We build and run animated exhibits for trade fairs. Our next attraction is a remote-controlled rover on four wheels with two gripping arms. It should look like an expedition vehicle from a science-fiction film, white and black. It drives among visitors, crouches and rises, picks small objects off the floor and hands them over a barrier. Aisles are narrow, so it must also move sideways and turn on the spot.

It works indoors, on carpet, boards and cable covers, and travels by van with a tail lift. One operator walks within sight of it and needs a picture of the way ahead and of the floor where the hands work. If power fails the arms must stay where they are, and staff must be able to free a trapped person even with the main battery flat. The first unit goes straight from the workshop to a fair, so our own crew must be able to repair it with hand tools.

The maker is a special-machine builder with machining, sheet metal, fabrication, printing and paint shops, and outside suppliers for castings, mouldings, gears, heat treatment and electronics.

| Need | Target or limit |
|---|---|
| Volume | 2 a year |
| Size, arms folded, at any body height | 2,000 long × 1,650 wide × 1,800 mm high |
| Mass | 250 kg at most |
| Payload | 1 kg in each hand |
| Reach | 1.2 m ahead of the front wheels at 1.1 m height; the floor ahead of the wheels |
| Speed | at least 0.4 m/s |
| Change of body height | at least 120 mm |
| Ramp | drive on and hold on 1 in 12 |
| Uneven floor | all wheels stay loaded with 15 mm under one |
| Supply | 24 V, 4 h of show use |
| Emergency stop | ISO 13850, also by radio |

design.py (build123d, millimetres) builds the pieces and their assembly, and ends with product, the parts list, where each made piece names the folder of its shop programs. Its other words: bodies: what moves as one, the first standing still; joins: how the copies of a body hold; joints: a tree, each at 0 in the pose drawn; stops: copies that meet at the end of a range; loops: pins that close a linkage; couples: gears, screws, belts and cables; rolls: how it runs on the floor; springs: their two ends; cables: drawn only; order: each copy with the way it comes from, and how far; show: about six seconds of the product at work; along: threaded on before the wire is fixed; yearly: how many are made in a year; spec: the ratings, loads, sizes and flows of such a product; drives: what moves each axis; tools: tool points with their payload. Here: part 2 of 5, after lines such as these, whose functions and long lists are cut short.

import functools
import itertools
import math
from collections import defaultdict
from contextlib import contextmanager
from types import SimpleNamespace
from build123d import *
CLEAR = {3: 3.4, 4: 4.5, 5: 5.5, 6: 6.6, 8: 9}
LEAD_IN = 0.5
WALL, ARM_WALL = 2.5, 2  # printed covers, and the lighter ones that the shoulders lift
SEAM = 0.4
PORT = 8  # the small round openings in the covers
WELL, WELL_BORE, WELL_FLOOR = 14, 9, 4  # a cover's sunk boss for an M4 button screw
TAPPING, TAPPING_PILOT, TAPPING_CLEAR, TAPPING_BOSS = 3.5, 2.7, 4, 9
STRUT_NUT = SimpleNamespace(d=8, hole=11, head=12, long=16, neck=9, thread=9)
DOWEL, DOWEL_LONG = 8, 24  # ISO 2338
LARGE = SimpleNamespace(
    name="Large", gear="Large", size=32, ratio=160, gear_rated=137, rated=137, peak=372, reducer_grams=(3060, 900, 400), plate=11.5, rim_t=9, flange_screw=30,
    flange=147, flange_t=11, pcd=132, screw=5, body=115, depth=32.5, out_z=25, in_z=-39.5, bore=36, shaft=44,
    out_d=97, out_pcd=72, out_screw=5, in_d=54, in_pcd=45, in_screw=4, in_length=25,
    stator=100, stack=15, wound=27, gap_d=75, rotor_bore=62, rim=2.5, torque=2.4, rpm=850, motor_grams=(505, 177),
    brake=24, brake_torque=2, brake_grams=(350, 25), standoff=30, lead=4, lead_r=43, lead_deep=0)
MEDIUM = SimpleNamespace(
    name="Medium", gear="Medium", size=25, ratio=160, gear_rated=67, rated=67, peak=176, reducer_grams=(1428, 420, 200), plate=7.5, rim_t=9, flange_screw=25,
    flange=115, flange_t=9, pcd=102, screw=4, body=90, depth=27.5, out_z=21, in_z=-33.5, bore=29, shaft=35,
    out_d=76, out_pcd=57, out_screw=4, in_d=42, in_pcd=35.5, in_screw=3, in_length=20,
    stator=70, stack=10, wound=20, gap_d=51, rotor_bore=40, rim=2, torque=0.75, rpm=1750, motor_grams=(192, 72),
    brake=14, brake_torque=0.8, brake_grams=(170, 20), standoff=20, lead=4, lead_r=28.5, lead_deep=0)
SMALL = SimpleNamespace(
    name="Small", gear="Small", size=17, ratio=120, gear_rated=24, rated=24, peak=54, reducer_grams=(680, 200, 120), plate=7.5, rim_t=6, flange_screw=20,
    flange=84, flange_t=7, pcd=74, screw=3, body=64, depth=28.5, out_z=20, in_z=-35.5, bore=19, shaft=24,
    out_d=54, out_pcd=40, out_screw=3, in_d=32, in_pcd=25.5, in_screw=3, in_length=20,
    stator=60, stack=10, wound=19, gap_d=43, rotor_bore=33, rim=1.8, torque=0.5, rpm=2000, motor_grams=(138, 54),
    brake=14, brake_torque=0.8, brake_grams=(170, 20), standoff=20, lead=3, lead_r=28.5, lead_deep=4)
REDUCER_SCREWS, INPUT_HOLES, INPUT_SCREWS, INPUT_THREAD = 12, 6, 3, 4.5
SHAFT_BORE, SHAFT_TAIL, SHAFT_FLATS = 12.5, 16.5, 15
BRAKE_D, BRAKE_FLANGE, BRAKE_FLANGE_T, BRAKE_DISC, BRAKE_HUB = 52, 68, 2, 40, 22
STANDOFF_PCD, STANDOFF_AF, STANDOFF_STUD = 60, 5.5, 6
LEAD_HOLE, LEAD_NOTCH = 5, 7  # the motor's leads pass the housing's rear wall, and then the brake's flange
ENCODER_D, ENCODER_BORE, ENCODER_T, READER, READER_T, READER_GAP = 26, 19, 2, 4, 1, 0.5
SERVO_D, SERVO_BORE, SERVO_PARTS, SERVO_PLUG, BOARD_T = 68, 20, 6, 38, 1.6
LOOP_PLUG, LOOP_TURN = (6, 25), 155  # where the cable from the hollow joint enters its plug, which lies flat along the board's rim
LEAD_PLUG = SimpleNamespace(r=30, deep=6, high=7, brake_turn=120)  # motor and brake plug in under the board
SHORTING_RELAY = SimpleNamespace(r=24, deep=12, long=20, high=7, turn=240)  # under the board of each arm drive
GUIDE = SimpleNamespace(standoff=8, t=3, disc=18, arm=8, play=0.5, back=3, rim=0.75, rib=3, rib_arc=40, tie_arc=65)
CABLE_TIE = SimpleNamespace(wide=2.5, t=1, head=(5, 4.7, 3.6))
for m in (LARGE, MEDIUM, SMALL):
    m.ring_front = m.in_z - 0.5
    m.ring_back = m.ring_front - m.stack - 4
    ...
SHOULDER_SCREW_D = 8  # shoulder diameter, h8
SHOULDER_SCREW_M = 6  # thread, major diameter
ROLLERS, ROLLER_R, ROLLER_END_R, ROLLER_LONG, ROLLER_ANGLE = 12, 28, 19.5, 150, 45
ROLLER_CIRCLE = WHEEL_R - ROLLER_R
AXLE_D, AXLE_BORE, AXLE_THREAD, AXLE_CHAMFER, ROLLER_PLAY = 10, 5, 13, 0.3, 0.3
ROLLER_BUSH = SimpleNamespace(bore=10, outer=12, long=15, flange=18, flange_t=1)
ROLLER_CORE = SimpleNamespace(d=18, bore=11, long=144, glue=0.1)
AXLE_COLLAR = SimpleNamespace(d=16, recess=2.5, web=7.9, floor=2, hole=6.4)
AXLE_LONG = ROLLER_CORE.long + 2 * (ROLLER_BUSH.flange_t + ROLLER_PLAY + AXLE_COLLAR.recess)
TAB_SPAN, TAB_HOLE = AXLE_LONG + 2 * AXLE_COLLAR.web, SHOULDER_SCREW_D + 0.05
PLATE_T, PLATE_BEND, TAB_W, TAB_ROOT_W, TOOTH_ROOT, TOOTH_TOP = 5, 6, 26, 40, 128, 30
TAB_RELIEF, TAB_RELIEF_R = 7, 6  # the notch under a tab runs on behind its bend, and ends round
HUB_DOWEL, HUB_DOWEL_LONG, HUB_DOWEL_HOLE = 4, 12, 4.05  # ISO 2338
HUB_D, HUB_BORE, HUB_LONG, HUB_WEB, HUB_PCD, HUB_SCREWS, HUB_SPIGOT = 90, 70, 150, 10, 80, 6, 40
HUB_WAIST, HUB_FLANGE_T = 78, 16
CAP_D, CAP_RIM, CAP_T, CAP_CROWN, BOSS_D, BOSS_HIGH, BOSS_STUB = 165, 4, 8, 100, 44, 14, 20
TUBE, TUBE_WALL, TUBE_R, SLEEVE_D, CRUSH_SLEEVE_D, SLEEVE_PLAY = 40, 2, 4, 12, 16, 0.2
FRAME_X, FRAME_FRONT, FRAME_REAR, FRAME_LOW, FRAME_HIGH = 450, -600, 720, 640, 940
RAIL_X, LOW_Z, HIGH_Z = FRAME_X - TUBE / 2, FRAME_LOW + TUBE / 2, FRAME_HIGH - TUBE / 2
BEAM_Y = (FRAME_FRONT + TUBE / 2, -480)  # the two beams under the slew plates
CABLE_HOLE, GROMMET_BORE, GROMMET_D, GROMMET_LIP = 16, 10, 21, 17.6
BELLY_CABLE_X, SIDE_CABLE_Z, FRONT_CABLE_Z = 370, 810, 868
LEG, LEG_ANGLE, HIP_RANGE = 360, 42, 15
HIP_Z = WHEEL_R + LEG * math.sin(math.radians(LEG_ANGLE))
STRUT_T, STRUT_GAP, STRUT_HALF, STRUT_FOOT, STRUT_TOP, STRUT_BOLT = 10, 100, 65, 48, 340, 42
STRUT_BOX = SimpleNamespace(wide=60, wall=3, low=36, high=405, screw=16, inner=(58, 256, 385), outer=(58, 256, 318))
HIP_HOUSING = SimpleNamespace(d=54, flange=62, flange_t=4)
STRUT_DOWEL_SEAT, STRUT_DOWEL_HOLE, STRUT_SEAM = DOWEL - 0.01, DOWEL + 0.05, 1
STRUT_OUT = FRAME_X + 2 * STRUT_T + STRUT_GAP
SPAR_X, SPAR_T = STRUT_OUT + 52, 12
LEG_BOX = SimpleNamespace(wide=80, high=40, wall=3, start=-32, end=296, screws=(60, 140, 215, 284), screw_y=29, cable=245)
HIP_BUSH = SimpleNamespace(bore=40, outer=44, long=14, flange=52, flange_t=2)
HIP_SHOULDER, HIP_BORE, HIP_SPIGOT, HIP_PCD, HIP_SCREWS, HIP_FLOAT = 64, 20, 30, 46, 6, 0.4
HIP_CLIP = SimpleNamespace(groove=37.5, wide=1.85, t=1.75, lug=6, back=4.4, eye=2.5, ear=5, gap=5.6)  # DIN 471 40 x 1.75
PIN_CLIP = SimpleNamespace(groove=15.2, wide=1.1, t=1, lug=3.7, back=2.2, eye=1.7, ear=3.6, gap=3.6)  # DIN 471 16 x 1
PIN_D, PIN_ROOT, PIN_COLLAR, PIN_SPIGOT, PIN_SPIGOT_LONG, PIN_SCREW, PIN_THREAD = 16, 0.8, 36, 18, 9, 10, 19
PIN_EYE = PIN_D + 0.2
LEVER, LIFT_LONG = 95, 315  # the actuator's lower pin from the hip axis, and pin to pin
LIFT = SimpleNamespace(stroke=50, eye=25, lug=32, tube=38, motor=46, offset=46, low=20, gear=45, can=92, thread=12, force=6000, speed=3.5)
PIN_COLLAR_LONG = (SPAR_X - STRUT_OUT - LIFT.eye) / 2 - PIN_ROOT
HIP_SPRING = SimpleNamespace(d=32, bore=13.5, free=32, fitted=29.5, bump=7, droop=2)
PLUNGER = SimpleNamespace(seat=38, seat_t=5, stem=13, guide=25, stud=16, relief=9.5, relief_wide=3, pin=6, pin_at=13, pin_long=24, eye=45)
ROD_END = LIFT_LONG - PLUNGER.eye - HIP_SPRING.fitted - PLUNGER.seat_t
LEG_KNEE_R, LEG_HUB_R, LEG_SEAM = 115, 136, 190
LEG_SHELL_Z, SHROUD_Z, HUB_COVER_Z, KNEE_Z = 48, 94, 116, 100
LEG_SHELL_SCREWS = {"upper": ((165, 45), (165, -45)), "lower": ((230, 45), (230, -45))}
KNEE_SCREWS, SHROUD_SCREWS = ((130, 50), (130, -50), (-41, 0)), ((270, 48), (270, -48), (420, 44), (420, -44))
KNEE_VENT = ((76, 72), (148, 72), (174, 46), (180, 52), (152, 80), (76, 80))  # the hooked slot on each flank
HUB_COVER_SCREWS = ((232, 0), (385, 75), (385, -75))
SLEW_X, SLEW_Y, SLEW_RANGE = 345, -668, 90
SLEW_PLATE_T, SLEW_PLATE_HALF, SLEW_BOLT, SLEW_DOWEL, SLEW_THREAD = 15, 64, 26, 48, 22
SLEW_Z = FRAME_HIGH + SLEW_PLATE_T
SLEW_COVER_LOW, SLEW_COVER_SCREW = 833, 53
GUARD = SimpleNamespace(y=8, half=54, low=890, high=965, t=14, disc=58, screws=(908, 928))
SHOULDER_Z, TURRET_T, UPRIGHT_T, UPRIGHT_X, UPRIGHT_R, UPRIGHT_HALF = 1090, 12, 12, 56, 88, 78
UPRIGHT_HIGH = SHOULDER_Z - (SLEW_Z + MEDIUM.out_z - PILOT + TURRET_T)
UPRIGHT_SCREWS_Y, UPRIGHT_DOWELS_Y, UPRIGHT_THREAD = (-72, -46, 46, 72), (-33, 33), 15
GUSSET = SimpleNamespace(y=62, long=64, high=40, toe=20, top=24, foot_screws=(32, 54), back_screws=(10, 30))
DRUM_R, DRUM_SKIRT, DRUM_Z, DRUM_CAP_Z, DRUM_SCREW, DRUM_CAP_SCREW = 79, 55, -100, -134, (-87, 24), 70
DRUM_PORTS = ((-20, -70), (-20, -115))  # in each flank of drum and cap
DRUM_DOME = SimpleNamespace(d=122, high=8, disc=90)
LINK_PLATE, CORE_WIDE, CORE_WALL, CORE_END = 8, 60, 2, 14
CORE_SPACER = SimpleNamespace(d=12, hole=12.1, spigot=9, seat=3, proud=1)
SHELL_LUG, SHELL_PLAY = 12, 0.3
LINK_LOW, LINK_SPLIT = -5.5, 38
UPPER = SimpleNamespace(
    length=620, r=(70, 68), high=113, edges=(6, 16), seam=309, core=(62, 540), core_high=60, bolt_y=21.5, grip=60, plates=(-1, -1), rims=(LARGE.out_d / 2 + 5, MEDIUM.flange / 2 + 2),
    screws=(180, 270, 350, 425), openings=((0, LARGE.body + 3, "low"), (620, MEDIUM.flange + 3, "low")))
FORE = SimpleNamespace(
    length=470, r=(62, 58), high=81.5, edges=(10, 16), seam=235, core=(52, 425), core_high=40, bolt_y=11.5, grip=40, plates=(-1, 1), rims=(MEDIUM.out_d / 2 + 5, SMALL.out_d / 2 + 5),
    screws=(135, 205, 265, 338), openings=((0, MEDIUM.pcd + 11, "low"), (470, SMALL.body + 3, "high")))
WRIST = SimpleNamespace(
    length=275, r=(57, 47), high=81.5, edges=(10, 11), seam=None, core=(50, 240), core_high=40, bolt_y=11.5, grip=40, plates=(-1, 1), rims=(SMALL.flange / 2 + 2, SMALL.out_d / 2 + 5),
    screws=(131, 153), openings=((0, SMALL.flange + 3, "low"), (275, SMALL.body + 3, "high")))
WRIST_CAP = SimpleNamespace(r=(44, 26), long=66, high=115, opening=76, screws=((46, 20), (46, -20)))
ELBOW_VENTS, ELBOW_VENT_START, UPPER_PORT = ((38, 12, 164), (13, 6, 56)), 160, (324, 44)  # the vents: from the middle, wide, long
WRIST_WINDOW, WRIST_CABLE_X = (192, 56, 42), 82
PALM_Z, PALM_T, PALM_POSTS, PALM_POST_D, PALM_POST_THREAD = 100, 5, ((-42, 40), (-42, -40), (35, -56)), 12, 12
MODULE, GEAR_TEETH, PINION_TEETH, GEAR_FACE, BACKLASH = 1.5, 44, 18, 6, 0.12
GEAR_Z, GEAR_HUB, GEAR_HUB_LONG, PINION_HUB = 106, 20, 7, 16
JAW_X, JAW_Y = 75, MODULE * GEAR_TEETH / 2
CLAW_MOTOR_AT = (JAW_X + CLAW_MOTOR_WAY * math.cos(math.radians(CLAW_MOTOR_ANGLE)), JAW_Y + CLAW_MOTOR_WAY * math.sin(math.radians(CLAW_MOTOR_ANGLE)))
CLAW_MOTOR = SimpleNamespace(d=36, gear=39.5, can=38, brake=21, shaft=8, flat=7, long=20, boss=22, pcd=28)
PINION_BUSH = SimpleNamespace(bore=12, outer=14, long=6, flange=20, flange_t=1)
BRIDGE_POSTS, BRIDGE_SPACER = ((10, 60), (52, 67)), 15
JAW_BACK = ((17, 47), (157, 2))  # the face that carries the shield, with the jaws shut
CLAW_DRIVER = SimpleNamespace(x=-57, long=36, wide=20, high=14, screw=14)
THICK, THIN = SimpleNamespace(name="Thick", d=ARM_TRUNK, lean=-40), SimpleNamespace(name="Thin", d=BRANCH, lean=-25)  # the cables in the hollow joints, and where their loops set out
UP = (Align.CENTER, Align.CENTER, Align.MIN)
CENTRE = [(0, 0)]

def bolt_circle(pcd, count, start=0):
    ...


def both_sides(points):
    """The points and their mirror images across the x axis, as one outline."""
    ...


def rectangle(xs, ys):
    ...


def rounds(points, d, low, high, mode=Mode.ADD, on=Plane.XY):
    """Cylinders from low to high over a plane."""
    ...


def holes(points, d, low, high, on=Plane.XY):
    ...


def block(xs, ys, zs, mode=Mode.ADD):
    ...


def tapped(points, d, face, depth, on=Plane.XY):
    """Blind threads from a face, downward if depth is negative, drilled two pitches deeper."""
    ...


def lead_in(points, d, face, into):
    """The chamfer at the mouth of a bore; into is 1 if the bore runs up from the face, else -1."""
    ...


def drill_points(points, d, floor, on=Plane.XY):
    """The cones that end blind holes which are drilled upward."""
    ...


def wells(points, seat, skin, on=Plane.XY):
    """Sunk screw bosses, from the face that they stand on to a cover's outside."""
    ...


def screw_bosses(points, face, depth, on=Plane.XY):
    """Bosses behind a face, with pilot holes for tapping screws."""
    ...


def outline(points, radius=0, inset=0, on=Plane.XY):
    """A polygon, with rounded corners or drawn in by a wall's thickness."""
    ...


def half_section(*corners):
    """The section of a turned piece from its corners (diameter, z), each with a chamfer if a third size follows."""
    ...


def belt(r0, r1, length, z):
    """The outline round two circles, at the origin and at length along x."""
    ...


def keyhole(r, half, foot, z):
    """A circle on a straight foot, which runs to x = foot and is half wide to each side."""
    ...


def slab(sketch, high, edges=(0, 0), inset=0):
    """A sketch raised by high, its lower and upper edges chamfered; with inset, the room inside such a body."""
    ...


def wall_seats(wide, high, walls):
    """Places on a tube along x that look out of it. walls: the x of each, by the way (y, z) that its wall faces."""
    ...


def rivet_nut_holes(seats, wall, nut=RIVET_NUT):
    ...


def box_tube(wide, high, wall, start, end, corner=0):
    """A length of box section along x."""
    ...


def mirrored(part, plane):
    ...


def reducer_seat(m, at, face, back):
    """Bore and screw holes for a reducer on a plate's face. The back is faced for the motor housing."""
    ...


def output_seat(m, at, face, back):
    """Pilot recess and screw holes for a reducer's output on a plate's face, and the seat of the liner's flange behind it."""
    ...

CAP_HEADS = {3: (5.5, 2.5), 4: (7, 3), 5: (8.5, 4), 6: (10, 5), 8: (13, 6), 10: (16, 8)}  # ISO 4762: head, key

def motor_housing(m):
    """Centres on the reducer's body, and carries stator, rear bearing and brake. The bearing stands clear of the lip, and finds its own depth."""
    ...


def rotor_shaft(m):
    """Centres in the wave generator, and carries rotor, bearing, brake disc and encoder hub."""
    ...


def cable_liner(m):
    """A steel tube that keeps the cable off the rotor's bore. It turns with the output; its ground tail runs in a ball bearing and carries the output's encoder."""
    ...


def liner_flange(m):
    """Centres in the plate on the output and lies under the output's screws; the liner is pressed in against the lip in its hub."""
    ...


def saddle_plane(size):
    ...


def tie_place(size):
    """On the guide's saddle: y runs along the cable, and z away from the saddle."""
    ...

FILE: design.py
def cable_guide(size):
    """Stands behind the servo drive. Its throat keeps the cable off the turning liner, and its saddle leads it round three diameters to a tie."""
    g, r, on, bundle = GUIDE, 3 * size.d, saddle_plane(size), size.d + GUIDE.back
    bend, tie = Axis(on.from_local_coords((r, 0, 0)), on.y_dir), tie_place(size) * Rot(90, 0, 0)
    with BuildPart() as guide:
        with BuildSketch():
            Circle(g.disc / 2)
            with PolarLocations(STANDOFF_PCD / 4, 3, 60):
                SlotCenterToCenter(STANDOFF_PCD / 2, g.arm)
        extrude(amount=g.t)
        with BuildSketch(on):
            with Locations((g.back / 2, 0)):
                Circle(bundle / 2 + g.rim)
            Rectangle(r, r, align=(Align.MIN, Align.CENTER), mode=Mode.INTERSECT)
        revolve(axis=bend, revolution_arc=90)
        with BuildSketch(on):
            Rectangle(0.8 * r, g.rib, align=(Align.MIN, Align.CENTER))
        revolve(axis=bend, revolution_arc=g.rib_arc)
        with BuildSketch(on):
            Circle((size.d + g.play) / 2)
        revolve(axis=bend, revolution_arc=90, mode=Mode.SUBTRACT)
        with BuildSketch(Plane(tie)):  # the tie's groove
            Circle(bundle / 2 + 2 * g.rim)
            Circle(bundle / 2, mode=Mode.SUBTRACT)
        extrude(amount=CABLE_TIE.wide, both=True, mode=Mode.SUBTRACT)
        Cone(size.d / 2 + 1, size.d / 2 - 0.5, 1.5, align=UP, mode=Mode.SUBTRACT)
        holes(bolt_circle(STANDOFF_PCD, 3, 60), CLEAR[3], 0, g.t)
    return guide.part


def make_thick_cable_guide():
    return cable_guide(THICK)


def make_thin_cable_guide():
    return cable_guide(THIN)


def make_brake_body(m):
    """Flange, coil body and the room for the disc. z = 0 is the housing's rear face, and the brake rises from it."""
    with BuildPart() as body:
        revolve(half_section((BRAKE_HUB + 1, 0), (BRAKE_FLANGE, 0), (BRAKE_FLANGE, BRAKE_FLANGE_T), (BRAKE_D, BRAKE_FLANGE_T), (BRAKE_D, m.brake, 0.5), (BRAKE_HUB + 1, m.brake),
                             (BRAKE_HUB + 1, 6.1), (BRAKE_DISC + 2, 6.1), (BRAKE_DISC + 2, 1.9), (BRAKE_HUB + 1, 1.9)), Axis.Z)
        holes(bolt_circle(STANDOFF_PCD, 3, 60), CLEAR[3], 0, BRAKE_FLANGE_T)
        block((BRAKE_D / 2, BRAKE_FLANGE), (-LEAD_NOTCH / 2, LEAD_NOTCH / 2), (0, BRAKE_FLANGE_T), Mode.SUBTRACT)
    return body.part


def make_brake_disc():
    with BuildPart() as disc:
        rounds(CENTRE, BRAKE_DISC, 2, 6)
        rounds(CENTRE, BRAKE_HUB, 1, 10)
        with BuildSketch():
            Circle(SHAFT_TAIL / 2 + 0.03)
            Rectangle(2 * SHAFT_TAIL, SHAFT_FLATS + 0.06, mode=Mode.INTERSECT)
        extrude(amount=10, mode=Mode.SUBTRACT)
    return disc.part


def make_servo_drive(arm=True):
    """A ring-shaped drive with its keyed plugs in. One reader looks down at the motor's encoder ring.
    An arm's drive has a second for the output's, a plug for the next drive, and a relay that shorts the windings unless the drive is running.
    """
    top, track, p, k = BOARD_T + SERVO_PARTS, (SERVO_BORE + READER) / 2 + 0.2, LEAD_PLUG, SHORTING_RELAY
    with BuildPart() as drive:
        rounds(CENTRE, SERVO_D, 0, BOARD_T)
        holes(CENTRE, SERVO_BORE, 0, BOARD_T)
        holes(bolt_circle(STANDOFF_PCD, 3, 60), 3.2, 0, BOARD_T)
        with Locations(*[(0, track, z) for z in (-READER_T, BOARD_T)[:1 + arm]]):
            Box(READER, READER, READER_T, align=UP)
        block((SERVO_PLUG - 18, SERVO_PLUG), (-6, 6), (BOARD_T, top))
        with Locations(*[Rot(0, 0, turn) * Pos(p.r, 0, -p.high) for turn in (0, p.brake_turn)]):
            Box(p.deep, 12, p.high, align=UP)
        with Locations((0, 0, BOARD_T)):
            with PolarLocations(25, 3, 90, 75):  # power stage
                Box(9, 6, 2, align=UP)
            with PolarLocations(19, 2, -45, 180):  # capacitors
                Cylinder(4, SERVO_PARTS, align=UP)
        if arm:
            with Locations(Rot(0, 0, LOOP_TURN) * Pos(LOOP_PLUG[0] - 9, LOOP_PLUG[1], BOARD_T)):
                Box(18, 12, SERVO_PARTS, align=UP)
            with Locations(Rot(0, 0, k.turn) * Pos(k.r, 0, -k.high)):
                Box(k.deep, k.long, k.high, align=UP)
    return drive.part


def make_large_motor_housing():
    return motor_housing(LARGE)


def make_medium_motor_housing():
    return motor_housing(MEDIUM)


def make_small_motor_housing():
    return motor_housing(SMALL)


def make_large_rotor_shaft():
    return rotor_shaft(LARGE)


def make_medium_rotor_shaft():
    return rotor_shaft(MEDIUM)


def make_small_rotor_shaft():
    return rotor_shaft(SMALL)


def make_large_cable_liner():
    return cable_liner(LARGE)


def make_medium_cable_liner():
    return cable_liner(MEDIUM)


def make_small_cable_liner():
    return cable_liner(SMALL)


def make_large_liner_flange():
    return liner_flange(LARGE)


def make_medium_liner_flange():
    return liner_flange(MEDIUM)


def make_small_liner_flange():
    return liner_flange(SMALL)


# ---------------------------------------------------------------- Wheels

TAB_SINE = math.sin(math.radians(ROLLER_ANGLE))
TAB_FOLD = TAB_SPAN / 2 / TAB_SINE - HUB_LONG / 2 - PLATE_BEND * math.tan(math.radians(ROLLER_ANGLE / 2))  # where a tab's bend begins
TAB_LEAF = (HUB_LONG / 2 - PLATE_BEND - TAB_FOLD) * TAB_SINE  # from the bend's end to the axle
TAB_TOP = ROLLER_CIRCLE + TAB_W / 2
TAB_FOOT = TAB_TOP - TAB_ROOT_W
ROLLER_BORE = ROLLER_CORE.d + 2 * ROLLER_CORE.glue
# Two dowels in each end of the hub centre the plates and clock their tabs to each other
INNER_DOWELS, OUTER_DOWELS = bolt_circle(HUB_PCD, 2, 90), bolt_circle(MEDIUM.out_pcd, 1, 15) + bolt_circle(MEDIUM.out_pcd, 1, 165)


def wheel_teeth(on=Plane.XY):
    """The saw-tooth rim of a right-hand plate, without its tabs."""
    notch = TAB_FOLD - TAB_RELIEF
    tooth = [(notch, TOOTH_ROOT), (notch, TAB_FOOT), (TAB_FOLD, TAB_FOOT), (TAB_FOLD, TAB_TOP), (TAB_FOLD - TOOTH_TOP, TAB_TOP + 4)]
    turned = [Vector(p).rotate(Axis.Z, 360 * k / ROLLERS) for k in range(ROLLERS) for p in tooth]
    with BuildSketch(on) as rim:
        Polygon(*[(p.X, p.Y) for p in turned], align=None)
        fillet([v for v in rim.vertices() if math.hypot(v.X, v.Y) < math.hypot(notch, TAB_FOOT) + 0.1], TAB_RELIEF_R)
    return rim.sketch


def tab_leaf(on=Plane.XY):
    """A tab's flat end about its axle; it widens toward the bend."""
    eye, foot = TAB_W / 2, Vector(-TAB_LEAF, TAB_FOOT - ROLLER_CIRCLE)
    tangent = (foot.normalized() * eye).rotate(Axis.Z, math.degrees(math.acos(eye / foot.length)))
    with BuildSketch(on) as leaf:
        with BuildLine():
            Polyline((0, eye), (-TAB_LEAF, eye), foot, tangent)
            ThreePointArc(tangent, (eye, 0), (0, eye))
        make_face()
    return leaf.sketch


@functools.cache
def make_right_wheel_plate():
    """Lies on the hub's end; each tooth has a tab bent square to its roller."""
    face = HUB_LONG / 2
    roller = Plane((0, ROLLER_CIRCLE, 0), x_dir=(TAB_SINE, 0, -TAB_SINE), z_dir=(TAB_SINE, 0, TAB_SINE)).offset(TAB_SPAN / 2)
    with BuildPart() as tab:
        with BuildSketch(Plane.YZ.offset(TAB_FOLD)):
            Polygon(*rectangle((TAB_FOOT, TAB_TOP), (face, face + PLATE_T)), align=None)
        revolve(axis=Axis((TAB_FOLD, 0, face - PLATE_BEND), (0, 1, 0)), revolution_arc=ROLLER_ANGLE)
        extrude(tab_leaf(roller), amount=PLATE_T, dir=roller.z_dir)
        holes(CENTRE, TAB_HOLE, 0, PLATE_T, on=roller)
    with BuildPart() as plate:
        extrude(wheel_teeth(Plane.XY.offset(face)), amount=PLATE_T)
        with PolarLocations(0, ROLLERS):
            add(tab.part)
        holes(CENTRE, HUB_SPIGOT + 0.2, face, face + PLATE_T)
        holes(bolt_circle(MEDIUM.out_pcd, REDUCER_SCREWS), CLEAR[4], face, face + PLATE_T)
        holes(bolt_circle(HUB_PCD, HUB_SCREWS), CLEAR[5], face, face + PLATE_T)
        holes(INNER_DOWELS + OUTER_DOWELS, HUB_DOWEL_HOLE, face, face + PLATE_T)
    return plate.part


def make_left_wheel_plate():
    return mirrored(make_right_wheel_plate(), Plane.YZ)


def make_roller():
    """A polyurethane tyre, bonded on its core, whose crown follows the wheel's circle."""
    end = ROLLER_LONG / 2
    with BuildPart() as roller:
        with BuildSketch(Plane.XZ):
            with BuildLine():
                Polyline((ROLLER_END_R, -end), (ROLLER_BORE / 2, -end), (ROLLER_BORE / 2, end), (ROLLER_END_R, end))
                ThreePointArc((ROLLER_END_R, end), (ROLLER_R, 0), (ROLLER_END_R, -end))
            make_face()
        revolve(axis=Axis.Z)
        for way in (1, -1):
            lead_in(CENTRE, ROLLER_BORE, -way * end, way)
    return roller.part


def make_roller_core():
    """Carries the tyre from bush to bush; under half the robot's weight it sags 0.2 of the 0.5 that it stands off the axle."""
    c, seat = ROLLER_CORE, ROLLER_BUSH.outer
    end, floor = c.long / 2, c.long / 2 - ROLLER_BUSH.long
    with BuildPart() as core:
        revolve(half_section((seat, -end, LEAD_IN), (c.d, -end, LEAD_IN), (c.d, end, LEAD_IN), (seat, end, LEAD_IN), (seat, floor), (c.bore, floor), (c.bore, -floor), (seat, -floor)), Axis.Z)
    return core.part


def make_roller_axle():
    end = AXLE_LONG / 2
    with BuildPart() as axle:
        revolve(half_section((AXLE_BORE, -end), (AXLE_D - 0.02, -end, AXLE_CHAMFER), (AXLE_D - 0.02, end, AXLE_CHAMFER), (AXLE_BORE, end)), Axis.Z)
        for way in (1, -1):
            holes(CENTRE, SHOULDER_SCREW_M, way * end, way * (end - AXLE_THREAD))
    return axle.part


def make_axle_collar():
    """Centres on the axle, whose whole end face bears on its floor at z = 0; it takes the roller's thrust and gives the tab a broad face.
    The screw's ground shoulder fits tab and collar and carries the wheel's load; it ends short of the floor, so that its head clamps all three.
    """
    c, seat, bore = AXLE_COLLAR, AXLE_D + 0.02, SHOULDER_SCREW_D + 0.03
    with BuildPart() as collar:
        revolve(half_section((seat, -c.recess, 0.3), (c.d, -c.recess, 0.3), (c.d, c.web, LEAD_IN), (bore, c.web, 0.3),
                             (bore, c.floor), (c.hole, c.floor), (c.hole, 0), (seat, 0)), Axis.Z)
    return collar.part


def make_wheel_hub():
    """A cup between the two plates. Its spigot passes the outer plate and centres in the reducer's output."""
    end, spigot = HUB_LONG / 2, HUB_LONG / 2 + PLATE_T + 0.8
    with BuildPart() as hub:
        revolve(half_section((HUB_BORE, -end, LEAD_IN), (HUB_D, -end, LEAD_IN), (HUB_D, HUB_FLANGE_T - end, LEAD_IN), (HUB_WAIST, HUB_FLANGE_T - end), (HUB_WAIST, end, LEAD_IN),
                             (HUB_SPIGOT - 0.04, end), (HUB_SPIGOT - 0.04, spigot, 0.3), (MEDIUM.shaft + 1, spigot), (MEDIUM.shaft + 1, end - HUB_WEB), (HUB_BORE, end - HUB_WEB)), Axis.Z)
        holes(bolt_circle(MEDIUM.out_pcd, REDUCER_SCREWS), CLEAR[4], end - HUB_WEB, end)
        tapped(bolt_circle(HUB_PCD, HUB_SCREWS), 5, -end, 11)
        holes(OUTER_DOWELS, HUB_DOWEL, end - HUB_WEB, end)
        holes(INNER_DOWELS, HUB_DOWEL, -end, HUB_DOWEL_LONG - 3 - end)
        drill_points(INNER_DOWELS, HUB_DOWEL, HUB_DOWEL_LONG - 3 - end)
    return hub.part


def make_wheel_cap():
    with BuildPart() as cap:
        revolve(half_section((BOSS_STUB, 0), (CAP_D, 0), (CAP_D, CAP_RIM), (CAP_CROWN, CAP_T), (BOSS_STUB, CAP_T, LEAD_IN)), Axis.Z)
        holes(bolt_circle(HUB_PCD, HUB_SCREWS), CLEAR[5], 0, CAP_T)
    return cap.part


def make_wheel_boss():
    with BuildPart() as boss:
        revolve(half_section((0, 1 - CAP_T), (BOSS_STUB - 0.06, 1 - CAP_T, LEAD_IN), (BOSS_STUB - 0.06, 0), (BOSS_D, 0), (BOSS_D, BOSS_HIGH, 6), (0, BOSS_HIGH)), Axis.Z)
    return boss.part


# ---------------------------------------------------------------- Hip struts: x points toward the wheel, y up from the hip axis

STRUT_BOLTS = [(x, z - HIP_Z) for z in (LOW_Z, HIGH_Z) for x in (-STRUT_BOLT, STRUT_BOLT)]
STRUT_DOWELS = [(0, z - HIP_Z) for z in (LOW_Z, HIGH_Z)]
STRUT_LEG = [(-STRUT_HALF, 100), (-STRUT_FOOT, -STRUT_FOOT), (STRUT_FOOT, -STRUT_FOOT), (STRUT_HALF, 100)]


def box_screws(rows):
    return [(x, y) for y in rows for x in (-STRUT_BOX.screw, STRUT_BOX.screw)]


def strut_plate(top, windows, rows):
    with BuildPart() as plate:
        extrude(outline(STRUT_LEG + top, 16), amount=STRUT_T / 2, both=True)
        for low, high, half in windows:
            extrude(outline([(-half, low), (half, low), (half, high), (-half, high)], 14), amount=STRUT_T, both=True, mode=Mode.SUBTRACT)
        holes(CENTRE, HIP_HOUSING.d, -STRUT_T, STRUT_T)
        for way in (1, -1):
            lead_in(CENTRE, HIP_HOUSING.d, -way * STRUT_T / 2, way)
        holes(box_screws(rows), CLEAR[8], -STRUT_T, STRUT_T)
    return plate.part


def make_inner_strut_plate():
    """Bears on both rails and their sleeves, metal to metal: those faces are masked. Two dowels take the wheel's push and pull."""
    top = FRAME_HIGH - HIP_Z
    with BuildPart() as plate:
        add(strut_plate([(STRUT_HALF, top), (-STRUT_HALF, top)], [(82, 198, 40), (278, 363, 26)], STRUT_BOX.inner))
        holes(STRUT_BOLTS, 8, -STRUT_T, STRUT_T)
        holes(STRUT_DOWELS, STRUT_DOWEL_SEAT, -STRUT_T, STRUT_T)
    return plate.part


def make_outer_strut_plate():
    ear = LEVER + 26
    with BuildPart() as plate:
        add(strut_plate([(STRUT_HALF, 190), (ear, LIFT_LONG - 26), (ear, STRUT_TOP), (-STRUT_HALF, STRUT_TOP)], [(82, 150, 40), (166, 234, 40)], STRUT_BOX.outer))
        holes([(LEVER, LIFT_LONG)], PIN_SPIGOT, -STRUT_T, STRUT_T)
    return plate.part


STRUT_BOX_NUTS = [Pos(0, y) * seat for y in (-STRUT_BOX.screw, STRUT_BOX.screw) for seat in wall_seats(STRUT_BOX.wide, STRUT_GAP, {(0, -1): STRUT_BOX.inner, (0, 1): STRUT_BOX.outer})]
HIP_HOUSING_LONG = STRUT_OUT - FRAME_X + HIP_HOUSING.flange_t


def make_strut_box():
    """Closes the two plates to a box from the hip to the upper rail. x runs up the strut, and z outward."""
    b = STRUT_BOX
    with BuildPart() as box:
        add(box_tube(b.wide, STRUT_GAP, b.wall, b.low, b.high))
        rivet_nut_holes(STRUT_BOX_NUTS, b.wall, STRUT_NUT)
    return box.part


def make_hip_housing():
    """One bore for both bushes. It passes through both plates, and so lines them up before their screws are tightened."""
    h, end, bore = HIP_HOUSING, HIP_HOUSING_LONG, HIP_BUSH.outer
    with BuildPart() as housing:
        revolve(half_section((bore, 0, LEAD_IN), (h.d - 0.05, 0, LEAD_IN), (h.d - 0.05, end - h.flange_t), (h.flange, end - h.flange_t), (h.flange, end, LEAD_IN), (bore, end, LEAD_IN)), Axis.Z)
    return housing.part


def make_strut_cover():
    """A ribbed band between the strut's plates, with a sleeve on the hip's housing and webs against the box."""
    shape, half, sleeve, slot = STRUT_LEG + [(STRUT_HALF, STRUT_TOP), (-STRUT_HALF, STRUT_TOP)], STRUT_GAP / 2 - 0.5, HIP_HOUSING.d + 0.5, STRUT_BOX.wide / 2 + 0.5
    with BuildPart() as cover:
        extrude(outline(shape, 16, 5), amount=half, both=True)
        for y in range(115, 200, 20):
            block((1 - STRUT_HALF, STRUT_HALF - 1), (y, y + 8), (15 - half, half - 15))
        extrude(outline(shape, 16, 5 + WALL), amount=half, both=True, mode=Mode.SUBTRACT)
        for y, reach in ((0, STRUT_FOOT - 1), (STRUT_TOP / 2, STRUT_HALF - 7)):
            block((-reach, reach), (y - 1, y + 1), (-half, half))
        rounds(CENTRE, sleeve + 4, -half, half)
        holes(CENTRE, sleeve, -half, half)
        block((-slot, slot), (STRUT_BOX.low, STRUT_TOP), (-half, half), Mode.SUBTRACT)
    return cover.part


HIP_JOURNAL = FRAME_X + HIP_HOUSING_LONG + HIP_BUSH.flange_t + HIP_FLOAT - SPAR_X
HIP_GROOVE = FRAME_X - HIP_BUSH.flange_t - HIP_FLOAT - SPAR_X


def make_hip_shaft():
    """Hollow for the wheel's cable. z = 0 bears on the spar."""
    journal, end, back = HIP_BUSH.bore - 0.03, HIP_GROOVE - 7, HIP_GROOVE - HIP_CLIP.wide
    with BuildPart() as shaft:
        revolve(half_section((HIP_BORE, 5, 1), (HIP_SPIGOT - 0.03, 5, LEAD_IN), (HIP_SPIGOT - 0.03, 0), (HIP_SHOULDER, 0, LEAD_IN), (HIP_SHOULDER, HIP_JOURNAL, 1), (journal, HIP_JOURNAL),
                             (journal, HIP_GROOVE), (HIP_CLIP.groove, HIP_GROOVE), (HIP_CLIP.groove, back), (journal, back), (journal, end, 1), (HIP_BORE, end, 1)), Axis.Z)
        tapped(bolt_circle(HIP_PCD, HIP_SCREWS, 30), 8, 0, -20)
    return shaft.part


PIN_GROOVE = PIN_COLLAR_LONG + PIN_ROOT + LIFT.eye + 0.3


def make_actuator_pin():
    """z = 0 bears on the plate; a screw from behind draws it home."""
    end, front = PIN_GROOVE + 4, PIN_GROOVE + PIN_CLIP.wide
    with BuildPart() as pin:
        revolve(half_section((0, -PIN_SPIGOT_LONG), (PIN_SPIGOT - 0.02, -PIN_SPIGOT_LONG, LEAD_IN), (PIN_SPIGOT - 0.02, 0), (PIN_COLLAR, 0, LEAD_IN), (PIN_COLLAR, PIN_COLLAR_LONG, 6), (PIN_D, PIN_COLLAR_LONG),
                             (PIN_D, PIN_GROOVE), (PIN_CLIP.groove, PIN_GROOVE), (PIN_CLIP.groove, front), (PIN_D, front), (PIN_D, end, 0.8), (0, end)), Axis.Z)
        fillet(pin.edges().filter_by_position(Axis.Z, PIN_COLLAR_LONG - 0.1, PIN_COLLAR_LONG + 0.1).filter_by(GeomType.CIRCLE).sort_by(SortBy.RADIUS)[0], PIN_ROOT)
        tapped(CENTRE, PIN_SCREW, -PIN_SPIGOT_LONG, PIN_THREAD)
    return pin.part


def make_actuator_body():
    """The upper pin lies along y at the origin, the rod points to +z, and the motor lies at -x."""
    low, end = LIFT.low, ROD_END - LIFT.stroke / 2 - 5
    with BuildPart() as body:
        with BuildSketch(Plane.XY.offset(low)):
            with Locations((-LIFT.offset / 2, 0)):
                SlotCenterToCenter(LIFT.offset, LIFT.motor + 2)
        extrude(amount=LIFT.gear)
        rounds([(-LIFT.offset, 0)], LIFT.motor, low, low + LIFT.gear + LIFT.can)
        rounds(CENTRE, LIFT.tube, low, end)
        rounds(CENTRE, LIFT.tube + 3, end - 14, end)
        block((-LIFT.lug / 2, LIFT.lug / 2), (-LIFT.eye / 2, LIFT.eye / 2), (0, low))
        rounds(CENTRE, LIFT.lug, -LIFT.eye / 2, LIFT.eye / 2, on=Plane.XZ)
        holes(CENTRE, PIN_EYE, -LIFT.eye, LIFT.eye, on=Plane.XZ)
        holes(CENTRE, LIFT.eye + 0.3, low + LIFT.gear - 0.5, end)
        rounds([(-LIFT.offset, 0)], 10, low - 10, low)  # cable gland
    return body.part


def make_actuator_rod():
    inner = LIFT.low + LIFT.gear + LIFT.stroke / 2
    with BuildPart() as rod:
        revolve(half_section((0, inner), (LIFT.eye, inner), (LIFT.eye, ROD_END, 1), (0, ROD_END)), Axis.Z)
        holes(CENTRE, LIFT.thread, ROD_END - PLUNGER.stud - 4, ROD_END)
    return rod.part


SPRING_FOOT = PLUNGER.seat_t + HIP_SPRING.fitted
PLUNGER_SLOT = (SPRING_FOOT + PLUNGER.pin_at - HIP_SPRING.bump - 0.5, SPRING_FOOT + PLUNGER.pin_at + HIP_SPRING.droop - 0.1)  # the centres of its ends


def make_spring_plunger():
    """Screws into the actuator's rod, on which z = 0 bears. Its stem bottoms in the eye, and its slot keeps the eye on when the wheel hangs."""
    p, stem, end = PLUNGER, PLUNGER.stem - 0.1, SPRING_FOOT + PLUNGER.guide
    with BuildPart() as plunger:
        revolve(half_section((0, -p.stud), (LIFT.thread, -p.stud, 1.2), (LIFT.thread, -p.relief_wide), (p.relief, -p.relief_wide), (p.relief, 0), (p.seat, 0, LEAD_IN),
                             (p.seat, p.seat_t, LEAD_IN), (stem, p.seat_t), (stem, end, LEAD_IN), (0, end)), Axis.Z)
        with BuildSketch(Plane.YZ):
            with Locations((0, sum(PLUNGER_SLOT) / 2)):
                SlotCenterToCenter(PLUNGER_SLOT[1] - PLUNGER_SLOT[0], p.pin + 0.2, rotation=90)
        extrude(amount=p.stem, both=True, mode=Mode.SUBTRACT)
    return plunger.part


def spring_eye_blank():
    p, floor, end = PLUNGER, PLUNGER.guide + HIP_SPRING.bump, PLUNGER.eye + LIFT.lug / 2
    with BuildPart() as blank:
        revolve(half_section((0, floor), (p.stem, floor), (p.stem, 0, LEAD_IN), (p.seat, 0, LEAD_IN), (p.seat, p.seat_t, LEAD_IN), (LIFT.eye, p.seat_t), (LIFT.eye, end, 2), (0, end)), Axis.Z)
    return blank.part


def make_spring_eye():
    """The spring bears on z = 0, and the leg's pin lies along y."""
    with BuildPart() as eye:
        add(spring_eye_blank())
        holes([(0, PLUNGER.eye)], PIN_EYE, -LIFT.eye, LIFT.eye, on=Plane.XZ)
        holes([(0, PLUNGER.pin_at)], PLUNGER.pin, -LIFT.eye, LIFT.eye, on=Plane.YZ)
    return eye.part


# ---------------------------------------------------------------- Swing arms: x runs from hip to axle, z outward from the spar

LEVER_HOLES = bolt_circle(2 * LEVER, 1, LEG_ANGLE) + bolt_circle(2 * LEVER, 1, -LEG_ANGLE)  # one for each side of the robot
LEG_BOX_SCREWS = both_sides([(x, LEG_BOX.screw_y) for x in LEG_BOX.screws])


def make_leg_spar():
    with BuildPart() as spar:
        extrude(outline(both_sides([(-53, 26), (52, 88), (98, 88), (190, 64), (LEG + 58, 66), (LEG + 74, 44)]), 16), amount=SPAR_T)
        for start, end in ((42, 170), (184, LEG - 84)):
            extrude(outline(both_sides([(start, 20), (end, 20)]), 14), amount=SPAR_T, mode=Mode.SUBTRACT)
        holes(CENTRE, HIP_SPIGOT, 0, SPAR_T)
        holes(bolt_circle(HIP_PCD, HIP_SCREWS, 30), CLEAR[8], 0, SPAR_T)
        holes(LEVER_HOLES, PIN_SPIGOT, 0, SPAR_T)
        reducer_seat(MEDIUM, (LEG, 0), 0, SPAR_T)
        holes(LEG_SHELL_SCREWS["upper"] + LEG_SHELL_SCREWS["lower"] + KNEE_SCREWS + SHROUD_SCREWS, 4, 0, SPAR_T)
        holes(LEG_BOX_SCREWS, 6, 0, SPAR_T)
    return spar.part


def make_leg_box():
    """Screwed on the spar from hip to wheel drive, against the wheel's side force. Each screw goes in through the upper wall, and clamps the lower one."""
    b = LEG_BOX
    with BuildPart() as box:
        add(box_tube(b.wide, b.high, b.wall, b.start, b.end))
        for points, d in ((bolt_circle(HIP_PCD, HIP_SCREWS, 30), 8), (LEG_BOX_SCREWS, 6)):
            holes(points, CLEAR[d], -b.high, 0)
            holes(points, CAP_HEADS[d][0] + 1, 0, b.high)
        holes(CENTRE, CABLE_HOLE, -b.high, 0)
        holes([(b.cable, 0)], CABLE_HOLE, 0, b.high)
    return box.part


def leg_body(low, high, edges, start, end, inset=0):
    """The swing arm's outline between two heights, from start to end along it."""
    with BuildPart() as body:
        add(slab(belt(LEG_KNEE_R - inset, LEG_HUB_R - inset, LEG, low), high - low, edges, inset))
        block((start, end), (-LEG, LEG), (low, high), Mode.INTERSECT)
    return body.part


def leg_shell(start, end, screws):
    with BuildPart() as shell:
        add(leg_body(-WALL, LEG_SHELL_Z, (14, 0), start, end))
        add(leg_body(0, LEG_SHELL_Z, (14, 0), start, end, WALL), mode=Mode.SUBTRACT)
        holes(screws, CLEAR[4], -WALL, 0)
    return shell.part


def make_upper_leg_shell():
    with BuildPart() as shell:
        add(leg_shell(-LEG, LEG_SEAM - SEAM, LEG_SHELL_SCREWS["upper"]))
        holes(CENTRE, HIP_SHOULDER + 1, -WALL, 0)
        holes(LEVER_HOLES, PIN_COLLAR + 1, -WALL, 0)
    return shell.part

def make_lower_leg_shell():
    with BuildPart() as shell:
        add(leg_shell(LEG_SEAM, 2 * LEG, LEG_SHELL_SCREWS["lower"]))
        holes([(LEG, 0)], MEDIUM.flange + 2, -WALL, 0)
    return shell.part


def make_knee_cover():
    low, end = LEG_SHELL_Z + SEAM, LEG_SEAM - SEAM
    with BuildPart() as cover:
        add(leg_body(low, KNEE_Z, (0, 24), -LEG, end))
        add(leg_body(low, KNEE_Z - WALL, (0, 24), -LEG, end, WALL), mode=Mode.SUBTRACT)
        for y in (-24, 16):  # two vent slots
            block((end - 105, end - 12), (y, y + 8), (KNEE_Z - WALL, KNEE_Z), Mode.SUBTRACT)
        for way in (1, -1):
            extrude(outline([(x, way * y) for x, y in KNEE_VENT], 2, on=Plane.XY.offset(KNEE_Z)), amount=-WALL, mode=Mode.SUBTRACT)
        holes(both_sides([(176, 86)]), 12, KNEE_Z - WALL, KNEE_Z)
        holes(CENTRE, 50, KNEE_Z - 1, KNEE_Z)
        wells(KNEE_SCREWS, SPAR_T, KNEE_Z)
    return cover.part


def make_motor_shroud():
    """The black band round the wheel's motor, with a deck for the hub cover."""
    low, deck = LEG_SHELL_Z + SEAM, SHROUD_Z - WALL
    with BuildPart() as shroud:
        add(leg_body(low, SHROUD_Z, (0, 0), LEG_SEAM, 2 * LEG))
        add(leg_body(low, deck, (0, 0), LEG_SEAM + WALL, 2 * LEG, WALL), mode=Mode.SUBTRACT)
        block((LEG_SEAM, LEG_SEAM + WALL), (-LEG_BOX.wide / 2 - 1, LEG_BOX.wide / 2 + 1), (low, SPAR_T + LEG_BOX.high + 1), Mode.SUBTRACT)
        wells(SHROUD_SCREWS, SPAR_T, SHROUD_Z)
        holes([(LEG, 0)], SERVO_D + 12, deck, SHROUD_Z)
        screw_bosses(HUB_COVER_SCREWS, SHROUD_Z, -12)
    return shroud.part


def make_hub_cover():
    def body(inset):
        start, r = LEG_SEAM + 20 + inset, LEG_HUB_R - 3 - inset
        with BuildSketch(Plane.XY.offset(SHROUD_Z)) as shape:
            with BuildLine():
                Polyline((LEG, r), (start + 45, r - 4), (start, r - 52), (start, 52 - r), (start + 45, 4 - r), (LEG, -r))
                ThreePointArc((LEG, -r), (LEG + r, 0), (LEG, r))
            make_face()
        return slab(shape.sketch, HUB_COVER_Z - SHROUD_Z - inset, (0, 14), inset)

    with BuildPart() as cover:
        add(body(0))
        add(body(WALL), mode=Mode.SUBTRACT)
        holes([(LEG, 0)], 70, HUB_COVER_Z - 1, HUB_COVER_Z)
        wells(HUB_COVER_SCREWS, SHROUD_Z, HUB_COVER_Z)
    return cover.part


# ---------------------------------------------------------------- Turrets

SLEW_BOLTS = [(x, y - SLEW_Y) for y in BEAM_Y for x in (-SLEW_BOLT, SLEW_BOLT)]
SLEW_DOWELS = [(x, BEAM_Y[0] - SLEW_Y) for x in (-SLEW_DOWEL, SLEW_DOWEL)]
UPRIGHT_FOOT = UPRIGHT_X - UPRIGHT_T / 2
BASE_SCREWS = [(UPRIGHT_FOOT, y) for y in UPRIGHT_SCREWS_Y] + both_sides([(UPRIGHT_X - UPRIGHT_T - x, GUSSET.y) for x in GUSSET.foot_screws])
GUSSET_SCREWS = both_sides([(z - UPRIGHT_HIGH, GUSSET.y) for z in GUSSET.back_screws])
SLEW_COVER_SCREWS = [(x, SLEW_COVER_SCREW) for x in (-SLEW_COVER_SCREW, SLEW_COVER_SCREW)]
DRUM_SCREWS, DRUM_CAP_SCREWS = both_sides([DRUM_SCREW]), both_sides([(0, DRUM_CAP_SCREW)])


def make_slew_plate():
    """Reaches forward from the frame's two beams. z = 0 is its top, on the slew axis."""
    with BuildPart() as plate:
        extrude(Rot(0, 0, 90) * keyhole(SLEW_PLATE_HALF, SLEW_PLATE_HALF, BEAM_Y[1] - SLEW_Y + TUBE / 2, 0), amount=-SLEW_PLATE_T)
        fillet(plate.edges().filter_by(Axis.Z).group_by(Axis.Y)[-1], 10)
        extrude(outline(rectangle((-40, 40), (108, 168)), 16), amount=-SLEW_PLATE_T, mode=Mode.SUBTRACT)
        reducer_seat(MEDIUM, (0, 0), 0, -SLEW_PLATE_T)
        holes(SLEW_BOLTS, CLEAR[8], 0, -SLEW_PLATE_T)
        holes(SLEW_DOWELS, DOWEL, 0, -SLEW_PLATE_T)
        holes(SLEW_COVER_SCREWS, 4, 0, -SLEW_PLATE_T)
    return plate.part


def make_slew_cover():
    low, high, r = SLEW_COVER_LOW - SLEW_Z, -SLEW_PLATE_T, SLEW_PLATE_HALF
    with BuildPart() as cover:
        add(slab(Rot(0, 0, 90) * keyhole(r, r, r, low), high - low, (3, 0)))
        add(slab(Rot(0, 0, 90) * keyhole(r - WALL, r - WALL, r - WALL, low + WALL), high - low, (3, 0), WALL), mode=Mode.SUBTRACT)
        wells(SLEW_COVER_SCREWS, high, low)
        holes([(0, FRONT_CABLE_Z - SLEW_Z)], CABLE_HOLE, 0, -r, on=Plane.XZ)
        for side in (1, -1):
            screw_bosses([(GUARD.y, z - SLEW_Z) for z in GUARD.screws], side * r, -side * 10, on=Plane.YZ)
    return cover.part


def make_slew_guard():
    """The white cheek that carries the shoulder bracket's line down past the slew drive."""
    g = GUARD
    with BuildPart() as guard:
        add(slab(outline([(-g.half, g.high), (-g.half, g.low + 26), (26 - g.half, g.low), (g.half - 26, g.low), (g.half, g.low + 26), (g.half, g.high)]), g.t, (0, 4)))
        add(slab(outline([(-g.disc / 2, g.low + 10), (g.disc / 2, g.low + 10), (g.disc / 2, g.high - 8), (-g.disc / 2, g.high - 8)], 16, on=Plane.XY.offset(4)), g.t), mode=Mode.SUBTRACT)
        holes([(0, z) for z in g.screws], TAPPING_CLEAR, 0, 4)
    return guard.part


def make_guard_boss():
    g, half = GUARD, GUARD.disc / 2 - 0.4
    with BuildPart() as boss:
        add(slab(outline([(-half, g.low + 10.4), (half, g.low + 10.4), (half, g.high - 8.4), (-half, g.high - 8.4)], 15.6, on=Plane.XY.offset(4)), g.t, (0, 3)))
        holes([(0, z) for z in g.screws], WELL_BORE, 8, g.t + 4)
        holes([(0, z) for z in g.screws], TAPPING_CLEAR, 4, 8)
    return boss.part


def make_turret_base():
    """Lies on the slew's output; x points outward."""
    edge = UPRIGHT_X + 4
    with BuildPart() as base:
        extrude(outline(both_sides([(-48, DRUM_SKIRT + 2), (-24, GUSSET.y + 8), (38, UPRIGHT_HALF), (edge, UPRIGHT_HALF)]), 5), amount=TURRET_T)
        output_seat(MEDIUM, (0, 0), 0, TURRET_T)
        holes(BASE_SCREWS, CLEAR[6], 0, TURRET_T)
        holes([(UPRIGHT_FOOT, y) for y in UPRIGHT_DOWELS_Y], DOWEL, 0, TURRET_T)
    return base.part


def make_shoulder_bracket():
    """Stands on the turret base. z = 0 is the reducer's seat, and x points up."""
    with BuildPart() as bracket:
        extrude(keyhole(UPRIGHT_R, UPRIGHT_HALF, -UPRIGHT_HIGH, 0), amount=-UPRIGHT_T)
        reducer_seat(LARGE, (0, 0), 0, -UPRIGHT_T)
        holes(DRUM_SCREWS, 4, 0, -UPRIGHT_T)
        holes(GUSSET_SCREWS, CLEAR[6], 0, -UPRIGHT_T)
        tapped([(y, -UPRIGHT_T / 2) for y in UPRIGHT_SCREWS_Y], 6, -UPRIGHT_HIGH, UPRIGHT_THREAD, on=Plane.YZ)
        dowels, floor = [(y, -UPRIGHT_T / 2) for y in UPRIGHT_DOWELS_Y], DOWEL_LONG - TURRET_T + 1 - UPRIGHT_HIGH
        holes(dowels, DOWEL, -UPRIGHT_HIGH, floor, on=Plane.YZ)
        drill_points(dowels, DOWEL, floor, on=Plane.YZ)
    return bracket.part


def make_turret_gusset():
    """Stands in the corner of base and bracket, under the drum. x runs along the base, and y up the bracket."""
    g = GUSSET
    with BuildPart() as gusset:
        extrude(outline([(0, 0), (g.long, 0), (g.long, g.toe), (g.top, g.high), (0, g.high)]), amount=UPRIGHT_T / 2, both=True)
        tapped([(x, 0) for x in g.foot_screws], 6, 0, -UPRIGHT_THREAD, on=Plane.XZ)
        tapped([(y, 0) for y in g.back_screws], 6, 0, UPRIGHT_THREAD, on=Plane.YZ)
    return gusset.part


def make_shoulder_drum():
    face, foot = -UPRIGHT_T, 0.3 - UPRIGHT_HIGH
    with BuildPart() as drum:
        extrude(keyhole(DRUM_R, DRUM_SKIRT, foot, face), amount=DRUM_Z - face)
        extrude(keyhole(DRUM_R - WALL, DRUM_SKIRT - WALL, foot - 1, face), amount=DRUM_Z - face, mode=Mode.SUBTRACT)
        block((foot + 6, -LARGE.flange / 2 - 2), (1 - DRUM_SKIRT, DRUM_SKIRT - 1), (face, face - WELL_FLOOR))
        holes(DRUM_SCREWS, CLEAR[4], face, face - WELL_FLOOR)
        for _, y in DRUM_CAP_SCREWS:
            block((-2, 2), (y, math.copysign(DRUM_R - 1, y)), (DRUM_Z, DRUM_Z + 14))
        screw_bosses(DRUM_CAP_SCREWS, DRUM_Z, 14)
        holes(DRUM_PORTS[:1], PORT, -DRUM_R, DRUM_R, on=Plane.XZ)
    return drum.part


def make_shoulder_cap():
    foot, high, dome, crown = 0.3 - UPRIGHT_HIGH, DRUM_Z - DRUM_CAP_Z, DRUM_DOME, DRUM_CAP_Z - DRUM_DOME.high
    with BuildPart() as cap:
        add(slab(keyhole(DRUM_R, DRUM_SKIRT, foot, DRUM_CAP_Z), high, (2, 0)))
        revolve(half_section((0, DRUM_CAP_Z), (0, crown), (dome.d - 2 * dome.high, crown), (dome.d, DRUM_CAP_Z)), Axis.Z)  # room for the cable's loop
        add(slab(keyhole(DRUM_R - WALL, DRUM_SKIRT - WALL, foot + WALL, DRUM_CAP_Z + WALL), high), mode=Mode.SUBTRACT)
        revolve(half_section((0, DRUM_CAP_Z + WALL), (0, crown + WALL), (dome.d - 2 * dome.high - WALL, crown + WALL), (dome.d - WALL, DRUM_CAP_Z + WALL)), Axis.Z, mode=Mode.SUBTRACT)
        holes(CENTRE, dome.disc, crown, crown + 1)
        wells(DRUM_CAP_SCREWS, DRUM_Z, DRUM_CAP_Z)
        holes(DRUM_PORTS[1:], PORT, -DRUM_R, DRUM_R, on=Plane.XZ)
    return cap.part


# ---------------------------------------------------------------- Arm links

CORE_Z, CORE_TOP = LINK_PLATE + CORE_WIDE / 2, LINK_PLATE + CORE_WIDE


def core_bolts(link, end):
    """The four bolts through a core at its root (0) or its tip (1)."""
    first = link.core[end] + CORE_END * (1 - 2 * end)
    return [(x, y) for x in (first, first + link.grip * (1 - 2 * end)) for y in (link.bolt_y, -link.bolt_y)]


CORE_MIDDLE = Pos(0, 0, CORE_Z)


def core_nuts(link):
    return [CORE_MIDDLE * seat for seat in wall_seats(link.core_high, CORE_WIDE, {(0, 1): link.screws, (0, -1): link.screws})]


def link_core(link):
    with BuildPart() as core:
        add(CORE_MIDDLE * box_tube(link.core_high, CORE_WIDE, CORE_WALL, *link.core))
        for end, side in enumerate(link.plates):
            holes(core_bolts(link, end), CORE_SPACER.spigot, CORE_Z, CORE_Z + side * CORE_WIDE)
            holes(core_bolts(link, end), CORE_SPACER.hole, CORE_Z, CORE_Z - side * CORE_WIDE)
        rivet_nut_holes(core_nuts(link), CORE_WALL)
    return core.part


def make_core_spacer():
    """A hollow dowel. It goes in through the core's far wall and clamps the near one; its spigot fits that wall and the plate, and carries the link's torque."""
    s, face = CORE_SPACER, CORE_WIDE / 2
    top, shoulder, tip, spigot = face + s.proud, CORE_WALL - face, 0.3 - face - s.seat, s.spigot - 0.03
    with BuildPart() as spacer:
        revolve(half_section((CLEAR[5], tip), (spigot, tip, 0.3), (spigot, shoulder), (s.d, shoulder), (s.d, top, LEAD_IN), (CLEAR[5], top)), Axis.Z)
    return spacer.part


def link_plate(link, end, low):
    """The blank of an end plate: round about its axis, with a tongue on the core."""
    bolts, axis = core_bolts(link, end), link.length * end
    reach, side = abs(bolts[-1][0] - axis) - 2, link.plates[end]
    face = CORE_Z + side * CORE_WIDE / 2
    with BuildPart() as plate:
        extrude(Pos(axis, 0, 0) * Rot(0, 0, 180 * end) * belt(link.rims[end], link.core_high / 2, reach, low), amount=LINK_PLATE, dir=(0, 0, 1))
        holes(bolts, 5, low, low + LINK_PLATE)
        holes(bolts, CORE_SPACER.spigot, face, face + side * CORE_SPACER.seat)
    return plate.part


def output_plate(link, end, m):
    face, back = (CORE_TOP + LINK_PLATE, CORE_TOP) if end else (0, LINK_PLATE)
    with BuildPart() as plate:
        add(link_plate(link, end, min(face, back)))
        output_seat(m, (link.length * end, 0), face, back)
    return plate.part


def drive_plate(link, end, m):
    with BuildPart() as plate:
        add(link_plate(link, end, 0))
        reducer_seat(m, (link.length * end, 0), 0, LINK_PLATE)
    return plate.part


def link_shell(link, side, end=None):
    """The low or high half of a link's skin; with end, only its root (0) or tip (1) section."""
    (r0, r1), deep = link.r, link.high - LINK_LOW
    seat, skin = (LINK_PLATE, LINK_LOW) if side == "low" else (CORE_TOP, link.high)
    span = (-r0, link.length + r1) if end is None else ((-r0, link.seam - SEAM / 2), (link.seam + SEAM / 2, link.length + r1))[end]
    outside, way = slab(belt(r0, r1, link.length, LINK_LOW), deep, link.edges), -1 if side == "low" else 1
    with BuildPart() as shell:
        add(outside)
        add(slab(belt(r0 - ARM_WALL, r1 - ARM_WALL, link.length, LINK_LOW + ARM_WALL), deep - 2 * ARM_WALL, link.edges, ARM_WALL), mode=Mode.SUBTRACT)
        for k, plate in enumerate(link.plates):  # lugs on the end plate's rim, or else on the core's flanks, centre the shell on its joints
            on_plate = (k * link.length, link.rims[k], (seat, skin))
            on_core = (link.core[k] + CORE_END * (1 - 2 * k), link.core_high / 2, (LINK_SPLIT, LINK_SPLIT + way * SHELL_LUG))
            x, half, levels = on_plate if plate == way else on_core
            for y in (1, -1):
                block((x - ARM_WALL, x + ARM_WALL), (y * (half + SHELL_PLAY), y * r0), levels)
        add(outside, mode=Mode.INTERSECT)
        wells([(x, 0) for x in link.screws], seat, skin)
        for x, d, where in link.openings:
            if where == side:
                holes([(x, 0)], d, skin, LINK_SPLIT)
        block((span[0] - 0.1 * (end != 1), span[1] + 0.1 * (end != 0)), (-2 * r0, 2 * r0), (LINK_SPLIT + math.copysign(SEAM / 2, skin - LINK_SPLIT), skin), Mode.INTERSECT)
    return shell.part


def make_upper_arm_core():
    return link_core(UPPER)


def make_forearm_core():
    return link_core(FORE)


def make_wrist_core():
    with BuildPart() as core:
        add(link_core(WRIST))
        holes([(WRIST_CABLE_X, 0)], CABLE_HOLE, CORE_TOP - CORE_WALL, CORE_TOP)
    return core.part


def make_upper_arm_root_plate():
    return output_plate(UPPER, 0, LARGE)


def make_elbow_drive_plate():
    return drive_plate(UPPER, 1, MEDIUM)


def make_forearm_root_plate():
    return output_plate(FORE, 0, MEDIUM)


def make_forearm_tip_plate():
    return output_plate(FORE, 1, SMALL)


def make_wrist_drive_plate():
    return drive_plate(WRIST, 0, SMALL)


def make_wrist_tip_plate():
    return output_plate(WRIST, 1, SMALL)


def make_upper_arm_inner_root_shell():
    return link_shell(UPPER, "low", 0)


def make_upper_arm_inner_tip_shell():
    return link_shell(UPPER, "low", 1)


def make_upper_arm_outer_root_shell():
    with BuildPart() as shell:
        add(link_shell(UPPER, "high", 0))
        holes(CENTRE, 84, UPPER.high - 1, UPPER.high)
        for y in (36, -36):
            extrude(outline([(78, y - 4), (122, y - 4), (122, y + 4), (78, y + 4)], 3, on=Plane.XY.offset(UPPER.high)), amount=-ARM_WALL, mode=Mode.SUBTRACT)
        for way in (1, -1):  # a notch in each bevel, and a slot in each flank
            block((14, 38), (way * 57, way * 63), (UPPER.high - 16, UPPER.high), Mode.SUBTRACT)
            block((106, 150), (way * (UPPER.r[1] - 4), way * UPPER.r[0]), (82, 89), Mode.SUBTRACT)
    return shell.part


def make_upper_arm_outer_tip_shell():
    axis, face = UPPER.length, Plane.XY.offset(UPPER.high)
    with BuildPart() as shell:
        add(link_shell(UPPER, "high", 1))
        for (y, wide, long), way in itertools.product(ELBOW_VENTS, (1, -1)):
            vent = rectangle((axis - ELBOW_VENT_START, axis - ELBOW_VENT_START + long), (way * y - wide / 2, way * y + wide / 2))
            extrude(outline(vent, wide / 4, on=face), amount=-ARM_WALL, mode=Mode.SUBTRACT)
        holes(both_sides([UPPER_PORT]), PORT, UPPER.high - ARM_WALL, UPPER.high)
        extrude(outline(both_sides([(axis - 12, 26), (axis + 30, 26)]), 6, on=face), amount=-ARM_WALL, mode=Mode.SUBTRACT)
    return shell.part


def make_forearm_outer_root_shell():
    return link_shell(FORE, "low", 0)


def make_forearm_outer_tip_shell():
    with BuildPart() as shell:
        add(link_shell(FORE, "low", 1))
        holes([(FORE.length, 0)], 64, LINK_LOW, LINK_LOW + 1)
    return shell.part


def make_forearm_inner_root_shell():
    with BuildPart() as shell:
        add(link_shell(FORE, "high", 0))
        holes(CENTRE, 64, FORE.high - 1, FORE.high)
        holes(CENTRE, 18, FORE.high - ARM_WALL, FORE.high)
    return shell.part


def make_forearm_inner_tip_shell():
    return link_shell(FORE, "high", 1)


def make_wrist_outer_shell():
    return link_shell(WRIST, "low")


def make_wrist_cap():
    """Comes off alone, and lays the wrist's servo drive and brake bare."""
    cap, deep = WRIST_CAP, WRIST_CAP.high - WRIST.high
    with BuildPart() as lid:
        add(slab(belt(*cap.r, cap.long, WRIST.high), deep, (0, 5)))
        add(slab(belt(cap.r[0] - ARM_WALL, cap.r[1] - ARM_WALL, cap.long, WRIST.high), deep - ARM_WALL, (0, 5), ARM_WALL), mode=Mode.SUBTRACT)
        holes(CENTRE, 54, cap.high - 1, cap.high)
        rounds(CENTRE, 40, cap.high - 1, cap.high)
        wells(cap.screws, WRIST.high, cap.high)
    return lid.part


def make_wrist_inner_shell():
    """With an opening for the wrist drive and its cable, and an oval window."""
    cap, (x, long, wide) = WRIST_CAP, WRIST_WINDOW
    with BuildPart() as shell:
        add(link_shell(WRIST, "high"))
        holes(CENTRE, cap.opening, WRIST.high - ARM_WALL, WRIST.high)
        block((0, WRIST_CABLE_X + 4), (-8, 8), (WRIST.high - ARM_WALL, WRIST.high), Mode.SUBTRACT)
        screw_bosses(cap.screws, WRIST.high, -12)
        holes([(74, 56)], 8, -WRIST.r[0], WRIST.r[0], on=Plane.XZ)  # a port in each flank
        with BuildSketch(Plane.XY.offset(WRIST.high)):
            with Locations((x, 0)):
                SlotOverall(long, wide)
        extrude(amount=-ARM_WALL, mode=Mode.SUBTRACT)
    return shell.part


# ---------------------------------------------------------------- Heads

JAW_AXES = both_sides([(JAW_X, JAW_Y)])
CLAW_MOTOR_SCREWS = [(CLAW_MOTOR_AT[0] + x, CLAW_MOTOR_AT[1] + y) for x, y in bolt_circle(CLAW_MOTOR.pcd, 4, 45)]
CLAW_DRIVER_SCREWS = both_sides([(CLAW_DRIVER.x, CLAW_DRIVER.screw)])
GEAR_TOP, GEAR_PIN_Z = GEAR_Z + GEAR_HUB_LONG + GEAR_FACE, GEAR_Z + GEAR_HUB_LONG / 2
BRIDGE_Z = PALM_Z + PALM_T + BRIDGE_SPACER
PINION_TOP, PINION_JOURNAL = BRIDGE_Z + PALM_T + 0.5, PINION_BUSH.bore - 0.03
GEAR_TURN = 90 / GEAR_TEETH  # a quarter pitch, by which two equal gears mesh
SHIELD_WAY = (Vector(JAW_BACK[1]) - Vector(JAW_BACK[0])).normalized()
